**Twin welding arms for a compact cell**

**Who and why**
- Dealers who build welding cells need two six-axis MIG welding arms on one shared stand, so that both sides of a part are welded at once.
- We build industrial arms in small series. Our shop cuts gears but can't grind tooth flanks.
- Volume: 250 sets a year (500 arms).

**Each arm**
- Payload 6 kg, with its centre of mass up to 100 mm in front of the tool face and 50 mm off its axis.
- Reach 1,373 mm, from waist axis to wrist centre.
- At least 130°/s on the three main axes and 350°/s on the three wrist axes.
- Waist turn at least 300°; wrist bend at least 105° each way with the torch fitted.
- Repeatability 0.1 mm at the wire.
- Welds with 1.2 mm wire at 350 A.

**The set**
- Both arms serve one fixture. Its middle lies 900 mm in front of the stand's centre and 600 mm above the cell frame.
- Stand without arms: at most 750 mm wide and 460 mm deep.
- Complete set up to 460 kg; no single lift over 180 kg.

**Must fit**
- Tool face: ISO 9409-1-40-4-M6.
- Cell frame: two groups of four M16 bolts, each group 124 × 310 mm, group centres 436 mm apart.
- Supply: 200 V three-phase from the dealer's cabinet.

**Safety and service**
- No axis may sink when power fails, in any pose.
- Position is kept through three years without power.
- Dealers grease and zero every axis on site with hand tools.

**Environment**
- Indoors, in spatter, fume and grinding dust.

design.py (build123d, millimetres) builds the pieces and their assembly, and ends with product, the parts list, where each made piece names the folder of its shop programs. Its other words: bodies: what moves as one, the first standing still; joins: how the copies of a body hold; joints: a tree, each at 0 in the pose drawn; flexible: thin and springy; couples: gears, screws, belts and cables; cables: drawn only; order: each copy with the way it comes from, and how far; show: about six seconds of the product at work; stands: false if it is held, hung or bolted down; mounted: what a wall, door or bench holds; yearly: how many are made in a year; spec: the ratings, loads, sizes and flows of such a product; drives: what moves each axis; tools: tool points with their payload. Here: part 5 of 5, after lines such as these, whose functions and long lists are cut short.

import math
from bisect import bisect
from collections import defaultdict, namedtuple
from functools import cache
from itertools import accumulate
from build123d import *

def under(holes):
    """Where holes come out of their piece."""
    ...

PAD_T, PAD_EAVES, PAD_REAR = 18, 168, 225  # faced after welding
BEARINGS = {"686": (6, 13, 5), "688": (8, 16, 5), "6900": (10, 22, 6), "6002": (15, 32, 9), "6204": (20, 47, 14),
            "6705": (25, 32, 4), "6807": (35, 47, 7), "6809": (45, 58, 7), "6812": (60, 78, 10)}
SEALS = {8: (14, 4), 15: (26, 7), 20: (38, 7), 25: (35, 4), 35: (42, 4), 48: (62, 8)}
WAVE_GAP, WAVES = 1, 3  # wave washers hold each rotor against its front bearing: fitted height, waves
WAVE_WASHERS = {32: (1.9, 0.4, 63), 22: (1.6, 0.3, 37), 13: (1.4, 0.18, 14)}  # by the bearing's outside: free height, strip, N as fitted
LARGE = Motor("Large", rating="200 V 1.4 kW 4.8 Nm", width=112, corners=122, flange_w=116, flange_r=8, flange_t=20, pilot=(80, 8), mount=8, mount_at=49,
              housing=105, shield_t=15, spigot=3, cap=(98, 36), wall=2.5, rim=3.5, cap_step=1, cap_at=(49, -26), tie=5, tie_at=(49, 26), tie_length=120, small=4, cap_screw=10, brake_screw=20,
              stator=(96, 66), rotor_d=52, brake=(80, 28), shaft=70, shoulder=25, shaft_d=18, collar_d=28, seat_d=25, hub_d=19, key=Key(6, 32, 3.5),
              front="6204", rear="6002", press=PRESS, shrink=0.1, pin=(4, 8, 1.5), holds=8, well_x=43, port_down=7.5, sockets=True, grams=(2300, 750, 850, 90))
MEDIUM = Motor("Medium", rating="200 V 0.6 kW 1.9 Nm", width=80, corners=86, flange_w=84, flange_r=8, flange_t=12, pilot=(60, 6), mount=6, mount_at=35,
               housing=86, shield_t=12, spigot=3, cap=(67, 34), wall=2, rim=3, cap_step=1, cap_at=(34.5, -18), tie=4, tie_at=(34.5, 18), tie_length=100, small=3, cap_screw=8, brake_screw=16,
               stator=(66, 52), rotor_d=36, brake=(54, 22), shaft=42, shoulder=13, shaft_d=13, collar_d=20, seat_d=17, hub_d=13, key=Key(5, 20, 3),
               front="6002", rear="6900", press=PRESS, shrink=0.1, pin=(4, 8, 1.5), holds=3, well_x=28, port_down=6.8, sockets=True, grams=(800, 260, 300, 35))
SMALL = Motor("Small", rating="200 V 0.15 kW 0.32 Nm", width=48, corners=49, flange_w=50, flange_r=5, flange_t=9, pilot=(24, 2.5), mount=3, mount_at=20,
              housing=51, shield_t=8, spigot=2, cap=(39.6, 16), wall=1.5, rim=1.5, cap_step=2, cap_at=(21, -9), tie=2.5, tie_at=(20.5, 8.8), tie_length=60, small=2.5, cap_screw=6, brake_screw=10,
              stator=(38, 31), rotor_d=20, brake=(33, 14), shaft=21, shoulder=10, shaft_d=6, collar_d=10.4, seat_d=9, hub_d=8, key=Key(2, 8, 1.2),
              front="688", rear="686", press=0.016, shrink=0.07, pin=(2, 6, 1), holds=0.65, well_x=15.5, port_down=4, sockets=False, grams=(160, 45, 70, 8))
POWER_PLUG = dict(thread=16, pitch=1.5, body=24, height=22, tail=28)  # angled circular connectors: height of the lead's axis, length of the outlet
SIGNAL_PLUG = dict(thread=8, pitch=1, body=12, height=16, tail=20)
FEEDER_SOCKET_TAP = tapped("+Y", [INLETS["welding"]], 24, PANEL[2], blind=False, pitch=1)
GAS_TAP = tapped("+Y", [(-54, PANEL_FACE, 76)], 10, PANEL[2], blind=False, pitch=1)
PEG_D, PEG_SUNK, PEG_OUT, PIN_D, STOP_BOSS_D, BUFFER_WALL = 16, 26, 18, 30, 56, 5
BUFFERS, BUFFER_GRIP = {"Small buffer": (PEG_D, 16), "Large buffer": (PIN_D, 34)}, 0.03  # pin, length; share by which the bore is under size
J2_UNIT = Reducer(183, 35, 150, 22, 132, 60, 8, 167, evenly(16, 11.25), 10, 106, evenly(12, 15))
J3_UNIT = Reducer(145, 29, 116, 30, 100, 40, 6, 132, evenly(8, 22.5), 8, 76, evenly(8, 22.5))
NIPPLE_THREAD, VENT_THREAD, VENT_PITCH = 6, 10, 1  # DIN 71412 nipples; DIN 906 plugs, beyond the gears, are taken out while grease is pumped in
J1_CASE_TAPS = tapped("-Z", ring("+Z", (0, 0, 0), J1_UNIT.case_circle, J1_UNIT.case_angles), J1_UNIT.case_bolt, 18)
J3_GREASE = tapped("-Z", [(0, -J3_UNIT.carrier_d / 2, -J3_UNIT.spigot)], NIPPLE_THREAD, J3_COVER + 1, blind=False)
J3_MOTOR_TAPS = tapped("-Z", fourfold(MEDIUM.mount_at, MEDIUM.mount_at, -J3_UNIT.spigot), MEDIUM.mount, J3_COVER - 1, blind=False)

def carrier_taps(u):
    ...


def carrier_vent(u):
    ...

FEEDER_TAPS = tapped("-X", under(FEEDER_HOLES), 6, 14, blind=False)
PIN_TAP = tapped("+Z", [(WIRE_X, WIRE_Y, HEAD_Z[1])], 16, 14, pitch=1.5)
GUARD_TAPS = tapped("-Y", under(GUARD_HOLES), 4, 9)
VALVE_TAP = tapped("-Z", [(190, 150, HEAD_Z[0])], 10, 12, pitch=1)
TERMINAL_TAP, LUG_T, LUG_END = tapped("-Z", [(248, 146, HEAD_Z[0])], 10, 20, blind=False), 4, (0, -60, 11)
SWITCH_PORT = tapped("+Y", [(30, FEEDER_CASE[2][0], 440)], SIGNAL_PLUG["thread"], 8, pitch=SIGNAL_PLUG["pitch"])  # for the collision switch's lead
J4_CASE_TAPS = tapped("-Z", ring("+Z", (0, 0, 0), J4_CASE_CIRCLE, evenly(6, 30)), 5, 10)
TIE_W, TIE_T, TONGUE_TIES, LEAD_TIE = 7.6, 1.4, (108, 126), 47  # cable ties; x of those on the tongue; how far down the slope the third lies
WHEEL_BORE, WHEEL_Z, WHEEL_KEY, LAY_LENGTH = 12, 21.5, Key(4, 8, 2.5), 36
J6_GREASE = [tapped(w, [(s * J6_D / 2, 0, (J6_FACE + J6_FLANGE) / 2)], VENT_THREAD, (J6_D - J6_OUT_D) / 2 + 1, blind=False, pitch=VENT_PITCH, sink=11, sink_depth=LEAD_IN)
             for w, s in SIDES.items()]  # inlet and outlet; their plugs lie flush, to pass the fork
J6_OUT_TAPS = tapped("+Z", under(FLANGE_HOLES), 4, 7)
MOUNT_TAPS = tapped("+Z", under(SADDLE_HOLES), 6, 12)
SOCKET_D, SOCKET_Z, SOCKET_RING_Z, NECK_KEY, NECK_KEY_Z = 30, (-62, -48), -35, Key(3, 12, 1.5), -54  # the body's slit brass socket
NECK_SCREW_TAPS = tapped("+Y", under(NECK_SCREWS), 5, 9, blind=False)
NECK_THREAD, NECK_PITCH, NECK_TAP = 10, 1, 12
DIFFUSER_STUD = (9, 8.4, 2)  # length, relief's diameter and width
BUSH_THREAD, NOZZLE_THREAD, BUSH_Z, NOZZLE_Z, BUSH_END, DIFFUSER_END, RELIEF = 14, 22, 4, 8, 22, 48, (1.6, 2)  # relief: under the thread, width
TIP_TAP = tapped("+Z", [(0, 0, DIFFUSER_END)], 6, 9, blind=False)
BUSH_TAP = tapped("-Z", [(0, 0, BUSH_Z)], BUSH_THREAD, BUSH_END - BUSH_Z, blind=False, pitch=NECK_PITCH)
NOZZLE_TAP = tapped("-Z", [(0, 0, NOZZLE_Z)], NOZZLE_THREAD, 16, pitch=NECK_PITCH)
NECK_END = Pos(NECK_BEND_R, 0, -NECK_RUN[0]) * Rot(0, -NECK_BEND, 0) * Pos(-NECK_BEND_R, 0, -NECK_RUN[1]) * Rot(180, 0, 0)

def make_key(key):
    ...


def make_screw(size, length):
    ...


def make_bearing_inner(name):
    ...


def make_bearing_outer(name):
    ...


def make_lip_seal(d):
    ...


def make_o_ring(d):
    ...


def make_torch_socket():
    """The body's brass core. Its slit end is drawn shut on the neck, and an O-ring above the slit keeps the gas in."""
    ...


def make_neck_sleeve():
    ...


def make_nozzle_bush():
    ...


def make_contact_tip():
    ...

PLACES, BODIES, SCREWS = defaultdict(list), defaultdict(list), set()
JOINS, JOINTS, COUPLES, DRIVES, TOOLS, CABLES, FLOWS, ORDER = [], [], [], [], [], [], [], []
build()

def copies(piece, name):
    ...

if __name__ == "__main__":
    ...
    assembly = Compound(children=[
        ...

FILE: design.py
        *copies(make_torch_socket(), "Torch socket"),  # Torch socket
        *copies(make_neck_sleeve(), "Neck sleeve"),  # Neck sleeve
        *copies(make_nozzle_bush(), "Nozzle bush"),  # Nozzle bush
        *copies(make_contact_tip(), "Contact tip"),  # Contact tip
        *copies(make_bearing_inner("6002"), "Bearing 6002 inner"),  # Bearing 6002 inner
        *copies(make_bearing_outer("6002"), "Bearing 6002 outer"),  # Bearing 6002 outer
        *copies(make_bearing_inner("6204"), "Bearing 6204 inner"),  # Bearing 6204 inner
        *copies(make_bearing_outer("6204"), "Bearing 6204 outer"),  # Bearing 6204 outer
        *copies(make_bearing_inner("6705"), "Bearing 6705 inner"),  # Bearing 6705 inner
        *copies(make_bearing_outer("6705"), "Bearing 6705 outer"),  # Bearing 6705 outer
        *copies(make_bearing_inner("6807"), "Bearing 6807 inner"),  # Bearing 6807 inner
        *copies(make_bearing_outer("6807"), "Bearing 6807 outer"),  # Bearing 6807 outer
        *copies(make_bearing_inner("6809"), "Bearing 6809 inner"),  # Bearing 6809 inner
        *copies(make_bearing_outer("6809"), "Bearing 6809 outer"),  # Bearing 6809 outer
        *copies(make_bearing_inner("6812"), "Bearing 6812 inner"),  # Bearing 6812 inner
        *copies(make_bearing_outer("6812"), "Bearing 6812 outer"),  # Bearing 6812 outer
        *copies(make_bearing_inner("686"), "Bearing 686 inner"),  # Bearing 686 inner
        *copies(make_bearing_outer("686"), "Bearing 686 outer"),  # Bearing 686 outer
        *copies(make_bearing_inner("688"), "Bearing 688 inner"),  # Bearing 688 inner
        *copies(make_bearing_outer("688"), "Bearing 688 outer"),  # Bearing 688 outer
        *copies(make_bearing_inner("6900"), "Bearing 6900 inner"),  # Bearing 6900 inner
        *copies(make_bearing_outer("6900"), "Bearing 6900 outer"),  # Bearing 6900 outer
        *copies(make_key(SMALL.key), "Key 2x8"),  # Key 2x8
        *copies(make_key(NECK_KEY), "Key 3x12"),  # Key 3x12
        *copies(make_key(WHEEL_KEY), "Key 4x8"),  # Key 4x8
        *copies(make_key(MEDIUM.key), "Key 5x20"),  # Key 5x20
        *copies(make_key(LARGE.key), "Key 6x32"),  # Key 6x32
        *copies(make_lip_seal(15), "Lip seal 15"),  # Lip seal 15
        *copies(make_lip_seal(20), "Lip seal 20"),  # Lip seal 20
        *copies(make_lip_seal(25), "Lip seal 25"),  # Lip seal 25
        *copies(make_lip_seal(35), "Lip seal 35"),  # Lip seal 35
        *copies(make_lip_seal(48), "Lip seal 48"),  # Lip seal 48
        *copies(make_lip_seal(8), "Lip seal 8"),  # Lip seal 8
        *copies(make_o_ring(102), "O-ring 102x2"),  # O-ring 102x2
        *copies(make_o_ring(118), "O-ring 118x2"),  # O-ring 118x2
        *copies(make_o_ring(14), "O-ring 14x2"),  # O-ring 14x2
        *copies(make_o_ring(152), "O-ring 152x2"),  # O-ring 152x2
        *copies(make_o_ring(184), "O-ring 184x2"),  # O-ring 184x2
        *copies(make_o_ring(28), "O-ring 28x2"),  # O-ring 28x2
        *copies(make_o_ring(48), "O-ring 48x2"),  # O-ring 48x2
        *copies(make_o_ring(63), "O-ring 63x2"),  # O-ring 63x2
        *copies(make_o_ring(64), "O-ring 64x2"),  # O-ring 64x2
        *copies(make_o_ring(75), "O-ring 75x2"),  # O-ring 75x2
        *copies(make_o_ring(84), "O-ring 84x2"),  # O-ring 84x2
        *copies(make_o_ring(94), "O-ring 94x2"),  # O-ring 94x2
        *copies(make_screw(10, 20), "Screw M10x20"),  # Screw M10x20
        *copies(make_screw(10, 35), "Screw M10x35"),  # Screw M10x35
        *copies(make_screw(10, 60), "Screw M10x60"),  # Screw M10x60
        *copies(make_screw(16, 40), "Screw M16x40"),  # Screw M16x40
        *copies(make_screw(2.5, 10), "Screw M2.5x10"),  # Screw M2.5x10
        *copies(make_screw(2.5, 6), "Screw M2.5x6"),  # Screw M2.5x6
        *copies(make_screw(2.5, 60), "Screw M2.5x60"),  # Screw M2.5x60
        *copies(make_screw(2, 6), "Screw M2x6"),  # Screw M2x6
        *copies(make_screw(3, 14), "Screw M3x14"),  # Screw M3x14
        *copies(make_screw(3, 16), "Screw M3x16"),  # Screw M3x16
        *copies(make_screw(3, 6), "Screw M3x6"),  # Screw M3x6
        *copies(make_screw(3, 8), "Screw M3x8"),  # Screw M3x8
        *copies(make_screw(4, 10), "Screw M4x10"),  # Screw M4x10
        *copies(make_screw(4, 100), "Screw M4x100"),  # Screw M4x100
        *copies(make_screw(4, 12), "Screw M4x12"),  # Screw M4x12
        *copies(make_screw(4, 16), "Screw M4x16"),  # Screw M4x16
        *copies(make_screw(4, 20), "Screw M4x20"),  # Screw M4x20
        *copies(make_screw(4, 30), "Screw M4x30"),  # Screw M4x30
        *copies(make_screw(4, 65), "Screw M4x65"),  # Screw M4x65
        *copies(make_screw(4, 8), "Screw M4x8"),  # Screw M4x8
        *copies(make_screw(5, 12), "Screw M5x12"),  # Screw M5x12
        *copies(make_screw(5, 120), "Screw M5x120"),  # Screw M5x120
        *copies(make_screw(5, 16), "Screw M5x16"),  # Screw M5x16
        *copies(make_screw(5, 20), "Screw M5x20"),  # Screw M5x20
        *copies(make_screw(5, 30), "Screw M5x30"),  # Screw M5x30
        *copies(make_screw(6, 12), "Screw M6x12"),  # Screw M6x12
        *copies(make_screw(6, 16), "Screw M6x16"),  # Screw M6x16
        *copies(make_screw(6, 20), "Screw M6x20"),  # Screw M6x20
        *copies(make_screw(6, 25), "Screw M6x25"),  # Screw M6x25
        *copies(make_screw(6, 30), "Screw M6x30"),  # Screw M6x30
        *copies(make_screw(6, 35), "Screw M6x35"),  # Screw M6x35
        *copies(make_screw(8, 20), "Screw M8x20"),  # Screw M8x20
        *copies(make_screw(8, 30), "Screw M8x30"),  # Screw M8x30
        *copies(make_screw(8, 35), "Screw M8x35"),  # Screw M8x35
        *copies(make_screw(8, 40), "Screw M8x40"),  # Screw M8x40
        *copies(make_screw(8, 55), "Screw M8x55"),  # Screw M8x55
    ])

YELLOW, BLACK, SLATE = "#f2d411 paint", "#17171a paint", "#3d414f paint"
FEED_HEAD = "geared four-roll feed head for 1.2 wire, 400 A, with gas way, insulated from its flange"
TORCH_BODY = "air-cooled robot MIG torch body 350 A, with keyed brass clamp socket"


def threads(*patterns):
    return [{"male": False, "d": h.d, "pitch": h.pitch, "from": list(p), "to": list(q)} for h in patterns for p, q in zip(h.points, under(h))]


def stud(d, pitch, length, top=0):
    return [{"male": True, "d": d, "pitch": pitch, "from": [0, 0, top], "to": [0, 0, top - length]}]


def made(material, finish, *names):
    return {name: {"folder": name.lower().replace(" ", "_"), "material": material, "finish": finish} for name in names}


def bought(what, material, finish, grams, screwed=None):
    return {"bought": what, "material": material, "finish": finish, "grams": grams, **({"threads": screwed} if screwed else {})}


def motor_pieces(m):
    winding, brake = f"frameless servo motor {m.stator[0]} x {m.stator[1]}, {m.rating}", f"spring-applied brake {m.brake[0]}, 24 V {m.holds} Nm"
    rear_od = BEARINGS[m.rear][1]
    free, strip, load = WAVE_WASHERS[rear_od]
    return {**made("aluminium 6061-T6", BLACK, f"{m.name} motor flange", f"{m.name} motor shield"),
            **made("aluminium 6063-T6", BLACK, f"{m.name} motor housing"),
            **made("steel C45", "steel", f"{m.name} motor shaft"),
            **made("PC-ABS V0", "#d3202f plastic", f"{m.name} encoder cap"),
            f"Wave washer {rear_od}": {**bought(f"wave washer for bearing {m.rear}, {WAVES} waves, strip {strip}, free height {free}, {load} N at {WAVE_GAP}",
                                                "spring steel", "steel", round(strip * rear_od ** 2 / 500, 2)), "flexible": True},
            f"{m.name} stator": bought(winding, "steel", "copper", m.grams[0]),
            f"{m.name} rotor": bought(winding, "steel", "steel", m.grams[1]),
            f"{m.name} brake": bought(brake, "steel", "zinc steel", m.grams[2], threads(m.brake_taps)),
            f"{m.name} brake disc": bought(brake, "steel", "blackened steel", m.grams[3])}


def reducer_pieces(axis, what, *parts):
    return {f"J{axis} reducer {part}": bought(what, "steel", "steel" if part == "input" else "blackened steel", grams, threads(*taps)) for part, grams, *taps in parts}


product = {
    "name": "Twin six-axis MIG welding arms on a riser",
    "yearly": 250,
    "pieces": {
        **made("mild steel S235", SLATE, "Riser pad", "Left riser pad", "Riser gable", "Riser shelf", "Riser leg", "Riser column", "Riser sole"),
        **made("aluminium 5052-H32", "white paint", "Station plate"),
        **made("cast iron", YELLOW, "Base", "Turret"),
        **made("aluminium A356", YELLOW, "Upper arm", "Elbow housing", "Forearm", "Gear cover", "Cable cover", "Wrist housing"),
        **made("aluminium 6061-T6", YELLOW, "J4 motor plate"),
        **made("aluminium 6061-T6", BLACK, "J6 motor adapter"),
        **made("aluminium 6061-T6", "aluminium", "Torch saddle", "Torch clamp cap"),
        **made("case-hardening steel 16MnCr5", "steel", "Centre gear", "J1 pinion", "J4 spindle gear", "J4 pinion", "J5 motor pinion", "J5 first wheel",
               "J5 second wheel", "J5 pinion shaft", "J5 output wheel", "J5 split ring"),
        **made("spring steel", "steel", "Ring spring"),
        **made("steel C45", "blackened steel", "Cable tube", "J4 cable pipe", "Wrist trunnion", "Tool flange"),
        **made("alloy steel 42CrMo4", "blackened steel", "Stop peg", "J1 stop peg", "J2 stop pin"),
        **made("mild steel S235", "blackened steel", "J1 stop pin"),
        **made("mild steel S235", "zinc steel", "Connector panel"),
        **made("mild steel S235", YELLOW, "Harness holder", "Harness guide"),
        **made("mild steel S235", BLACK, "Feeder bracket"),
        **made("phenolic laminate", "#2b211b plastic", "Insulating disc"),
        **made("stainless steel 304", "stainless steel", "Neck jacket"),
        "Gas nozzle": {"folder": "gas_nozzle", "material": "copper", "finish": "copper", "threads": threads(NOZZLE_TAP)},
        **made("FR4", "green plastic", "Encoder board"),
        "Torch neck": {"folder": "torch_neck", "material": "copper", "finish": "copper", "threads": [
            {"male": False, "d": NECK_THREAD, "pitch": NECK_PITCH, "from": list(NECK_END.position), "to": list((NECK_END * Pos(0, 0, -NECK_TAP)).position)}]},
        "Gas diffuser": {"folder": "gas_diffuser", "material": "brass C360", "finish": "brass", "threads": [
            *stud(NECK_THREAD, NECK_PITCH, DIFFUSER_STUD[0]), *stud(BUSH_THREAD, NECK_PITCH, BUSH_END - BUSH_Z - RELIEF[1], BUSH_END), *threads(TIP_TAP)]},
        **motor_pieces(LARGE), **motor_pieces(MEDIUM), **motor_pieces(SMALL),
        **reducer_pieces(1, "hollow cycloidal reducer RV-50C, 32.54:1, 490 Nm", ("case", 6200, J1_CASE_TAPS), ("carrier", 7700), ("input", 700)),
        **reducer_pieces(2, "cycloidal reducer RV-60N, 145.61:1, 600 Nm", ("case", 3400), ("carrier", 5200, carrier_taps(J2_UNIT), carrier_vent(J2_UNIT)), ("input", 300)),
        **reducer_pieces(3, "cycloidal reducer RV-20E with motor flange, 121:1, 167 Nm", ("case", 2700, J3_MOTOR_TAPS, J3_GREASE),
                         ("carrier", 2600, carrier_taps(J3_UNIT), carrier_vent(J3_UNIT)), ("input", 150)),
        **reducer_pieces(4, "hollow strain wave reducer size 25 with crossed rollers, 50:1, 39 Nm", ("case", 500, J4_CASE_TAPS), ("output", 750), ("input", 250)),
        **reducer_pieces(6, "strain wave reducer size 17 with crossed rollers, 50:1, 16 Nm", ("case", 380, *J6_GREASE), ("output", 240, J6_OUT_TAPS), ("input", 60)),
        **{f"Screw M{size}x{length}": {"bought": f"ISO4762 M{size}x{length}"} for size, length in sorted(SCREWS)},  # the tie screws are extra-long ones
        **{f"Bearing {name} {part}": {"bought": f"BEARING {name}"} for name in ("686", "688", "6900", "6002", "6204") for part in ("inner", "outer")},
        **{f"Bearing {name} {part}": bought(f"sealed ball bearing {name}-2RS", "bearing steel 100Cr6", "steel", grams)
           for name, grams in (("6705", 4), ("6807", 15), ("6809", 20), ("6812", 52)) for part in ("inner", "outer")},
        **{f"Lip seal {d}": bought(f"radial shaft seal {d}x{outside}x{width}", "rubber NBR", "black rubber", round(d * width / 20)) for d, (outside, width) in SEALS.items()},
        **{name: {"bought": name.replace("O-ring", "ORING")} for name in PLACES if name.startswith("O-ring")},
        **{f"Key {k.width}x{k.length}": bought(f"parallel key DIN 6885 A {k.width}x{k.width}x{k.length}", "steel C45", "steel", round(k.width ** 2 * k.length / 130, 1))
           for k in (LARGE.key, MEDIUM.key, SMALL.key, WHEEL_KEY, NECK_KEY)},
        **{name: {"bought": name.replace("Dowel", "ISO2338")} for name in PLACES if name.startswith("Dowel")},
        **{name: bought(f"polyurethane buffer sleeve {d + 2 * BUFFER_WALL} x {length} for a {d} pin, 92 Shore A", "TPU", "black rubber", round(d * length / 45)) for name, (d, length) in BUFFERS.items()},
        "Ring retainer": {**bought("single-turn retaining ring for a 40 shaft, light series", "spring steel", "blackened steel", 2), "flexible": True},
        "Bearing shim": bought("bearing shim 35 x 38.5 x 0.5", "steel", "steel", 0.8),
        "Cable bush": bought("slit three-hole cable grommet 16 x 17, for leads of 4, 3 and 3", "rubber NBR", "black rubber", 2),
        "Lead clip": bought("cable clamp 7.5 x 8 for M3", "PA6", "white plastic", 0.5),
        "Ribbon grommet": bought("cable grommet 4 x 2", "rubber", "black rubber", 0.1),
        "Lead grommet": bought("cable grommet 5 x 4", "rubber", "black rubber", 0.1),
        "Lead elbow": bought("angled strain-relief grommet for a 3 cable", "rubber", "black rubber", 0.3),
        "Harness clip": bought("rubber-lined cable clamp DIN 3016 38 x 15", "steel", "zinc steel", 25),
        **{f"{kind} tie": {**bought(f"cable tie {TIE_W} x 200", "PA6", "black plastic", 2), "flexible": True} for kind in ("Sleeve", "Tongue", "Lead")},
        "Supply clip": bought("rubber-lined cable clamp DIN 3016 26 x 15", "steel", "zinc steel", 18),
        **{f"Washer M{size}": {"bought": f"ISO7089 M{size}"} for size in (3, 4, 6, 8, 10, 16)},  # 300 HV
        "Seal washer M10": bought("bonded seal washer M10", "steel", "zinc steel", 1),
        "Earth nut": {"bought": "ISO4032 M5"},
        "Grease plug": bought("taper screw plug DIN 906 M10x1", "steel", "zinc steel", 4, stud(VENT_THREAD, VENT_PITCH, 8)),
        "Cell": {"bought": "CELL AA"},
        "Code disc": bought("diametrally magnetised encoder ring 16 x 2.5 on an aluminium hub", "aluminium", "nickel", 4),
        "Power socket": bought("keyed motor socket M16, 6 poles, 630 V 30 A", "brass", "nickel", 25, stud(POWER_PLUG["thread"], POWER_PLUG["pitch"], 6)),
        "Power plug": bought("keyed angled motor plug, 6 poles, 630 V 30 A", "zinc", "zinc steel", 60),
        "Signal socket": bought("keyed socket M8, 5 poles, 30 V 3 A", "brass", "nickel", 5, stud(SIGNAL_PLUG["thread"], SIGNAL_PLUG["pitch"], 6)),
        "Signal plug": bought("keyed angled plug M8, 5 poles, 30 V 3 A", "PA6", "black plastic", 8),
        **{f"{kind} {half}": bought(f"latching {half}, 2 x 3 poles at 3.0 pitch, 250 V 5 A, coding {coding}", "PA6", finish, 3)
           for kind, coding in (("Wrist", "A"), ("Wrist signal", "B")) for half, finish in (("socket", "black plastic"), ("plug", "white plastic"))},
        "Power inlet": bought("bulkhead connector size 10B, 250 V: 6 poles 40 A, 20 poles 10 A, earth", "aluminium", "grey paint", 190),
        "Signal inlet": bought("bulkhead connector size 10B, 250 V: 42 poles 10 A", "aluminium", "grey paint", 170),
        "Feeder socket": bought("keyed panel socket M24, 12 poles, 60 V 8 A", "aluminium", "nickel", 60, stud(FEEDER_SOCKET_TAP.d, FEEDER_SOCKET_TAP.pitch, 10)),
        "Weld socket": bought("insulated welding-current feed-through socket 400 A, M20x1.5", "PA6-GF30", "black plastic", 110, stud(20, 1.5, PAD_T)),
        "Conduit coupling": bought("insulated wire-conduit bulkhead coupling M20x1.5", "PA6-GF30", "black plastic", 40, stud(20, 1.5, PAD_T)),
        "Gas inlet": bought("bulkhead push-in fitting M10x1 for 6 hose", "brass", "brass", 15, stud(GAS_TAP.d, GAS_TAP.pitch, 8)),
        "Battery box": bought("battery box for 4 AA cells in two pairs, 3 V, with contacts and 0.2 A resettable fuse", "ABS", "black plastic", 60),
        "Battery lid": bought("battery box lid, with contacts", "ABS", "black plastic", 10),
        "Grease nipple": bought("grease nipple DIN 71412 A M6", "steel", "zinc steel", 3, stud(NIPPLE_THREAD, 1, 5)),
        "Collision mount": bought("torch collision mount with 24 V switch", "aluminium", BLACK, 550, threads(MOUNT_TAPS)),
        "Torch body": bought(TORCH_BODY, "PA6-GF30", "black plastic", 360),
        "Torch socket": bought(TORCH_BODY, "brass", "brass", 300, threads(NECK_SCREW_TAPS)),
        "Neck sleeve": bought("glass-silicone insulating sleeving 14 x 1, 4 kV, 250 C", "silicone", "white rubber", 14),
        "Nozzle bush": bought("MIG nozzle insulator M14x1 to M22x1, ceramic between brass thread sleeves, 600 C", "ceramic", "#4a3028 plastic", 20,
                              stud(NOZZLE_THREAD, NECK_PITCH, BUSH_END - NOZZLE_Z - RELIEF[1], BUSH_END) + threads(BUSH_TAP)),
        "Contact tip": bought("MIG contact tip M6 for 1.2 wire", "copper", "copper", 10, stud(TIP_TAP.d, TIP_TAP.pitch, 7)),
        "Feeder drive": bought("wire feeder gear motor 42 V 120 W with encoder and switch terminals, in its case", "steel", BLACK, 4200, threads(SWITCH_PORT)),
        "Feed head": bought(FEED_HEAD, "aluminium", "#b4b6b0 paint", 2600, threads(FEEDER_TAPS, GUARD_TAPS, PIN_TAP, VALVE_TAP, TERMINAL_TAP)),
        "Feed roll": bought(FEED_HEAD, "steel", "blackened steel", 150),
        "Roll guard": bought("clear roll guard, sold with the feed head", "PC", "clear", 30),
        "Power pin": bought("torch power pin 350 A", "brass", "brass", 220, stud(PIN_TAP.d, PIN_TAP.pitch, 11)),
        "Cable lug": bought("tubular cable lug 70 mm2, M10", "copper", "tin", 45),
        "Gas valve": bought("gas solenoid valve 24 V 6 W", "brass", "brass", 300, stud(VALVE_TAP.d, VALVE_TAP.pitch, 9)),
    },
    "bodies": dict(BODIES),
    "joins": JOINS,
    "joints": JOINTS,
    "couples": COUPLES,
    "drives": DRIVES,
    "tools": TOOLS,
    # Supply rails of each arm. Amplifiers, contactors and the two-channel stop circuit are in the controller's cabinet, which is left out.
    #   Motor power: 200 V three-phase PWM from the six-axis amplifier, by the power inlet. Rated / peak 7 / 21 A at J1 and J2 (8 mm lead, 1 mm2),
    #     3 / 9 A at J3 and J4 (6.5 mm, 0.5 mm2), 1 / 3 A at J5 and J6 (4 mm, 0.14 mm2, through the wrist sockets). The amplifier limits each motor's current and heat.
    #   Earth: from the power inlet to the panel's stud, and by a strap to the base's own screw; one core of each power lead earths its motor.
    #     A 1.5 mm2 wire (0.04 ohm) runs from that stud to the forearm's earth screw, and on to those of the J5 and J6 motors.
    #   Brakes: 24 V, 3 A in all, from the amplifier's brake output, on two cores of each motor's power lead. A stop button opens both
    #     contactors and that output: the drives lose power and the springs close all six brakes.
    #   Encoders: 5 V, 0.5 A in all, and one RS-485 pair each, by the signal inlet (green leads). The fused battery box (two pairs of cells, 3 V) is wired to that
    #     inlet. While the 5 V is off it feeds only each board's two magnetic latches and sleeping controller: 0.12 mA in all, for over four years.
    #     The cabinet watches the cells' voltage at that inlet.
    #   Feeder: 42 V 5 A with its encoder, gas valve 24 V 0.25 A and the collision switch (24 V input of the stop circuit),
    #     by the feeder socket and one lead to the feeder's case, where the valve's and the switch's leads branch off.
    #   Welding current: 350 A from the welding source, by the weld socket and the 16 mm cable to the feed head's terminal,
    #     then by power pin, torch cable, torch socket and neck to the tip; back through the work.
    "cables": CABLES,
    "order": ORDER,
    "show": [
        {"move": {f"{side} J{k + 1}": angle * (hand if k in (0, 3, 5) else 1) for side, hand in (("left", 1), ("right", -1)) for k, angle in enumerate(angles)},
         "seconds": seconds}
        for angles, seconds in (((-25, 25, -5, 25, 20, -30), 1.5), ((-20, 45, -5, 30, -45, 20), 1), ((15, 55, -10, -20, -60, 45), 2),
                                ((10, 20, -5, -40, -125, 90), 1), ((0, 0, 0, 0, 0, 0), 1.5))],
    "stands": False,
    "mounted": ["Riser sole-1", "Riser sole-2"],
    "spec": {"grams": 2 * 138000 + 2 * 12000 + 115000, "volts": 200, "flows": FLOWS},
}
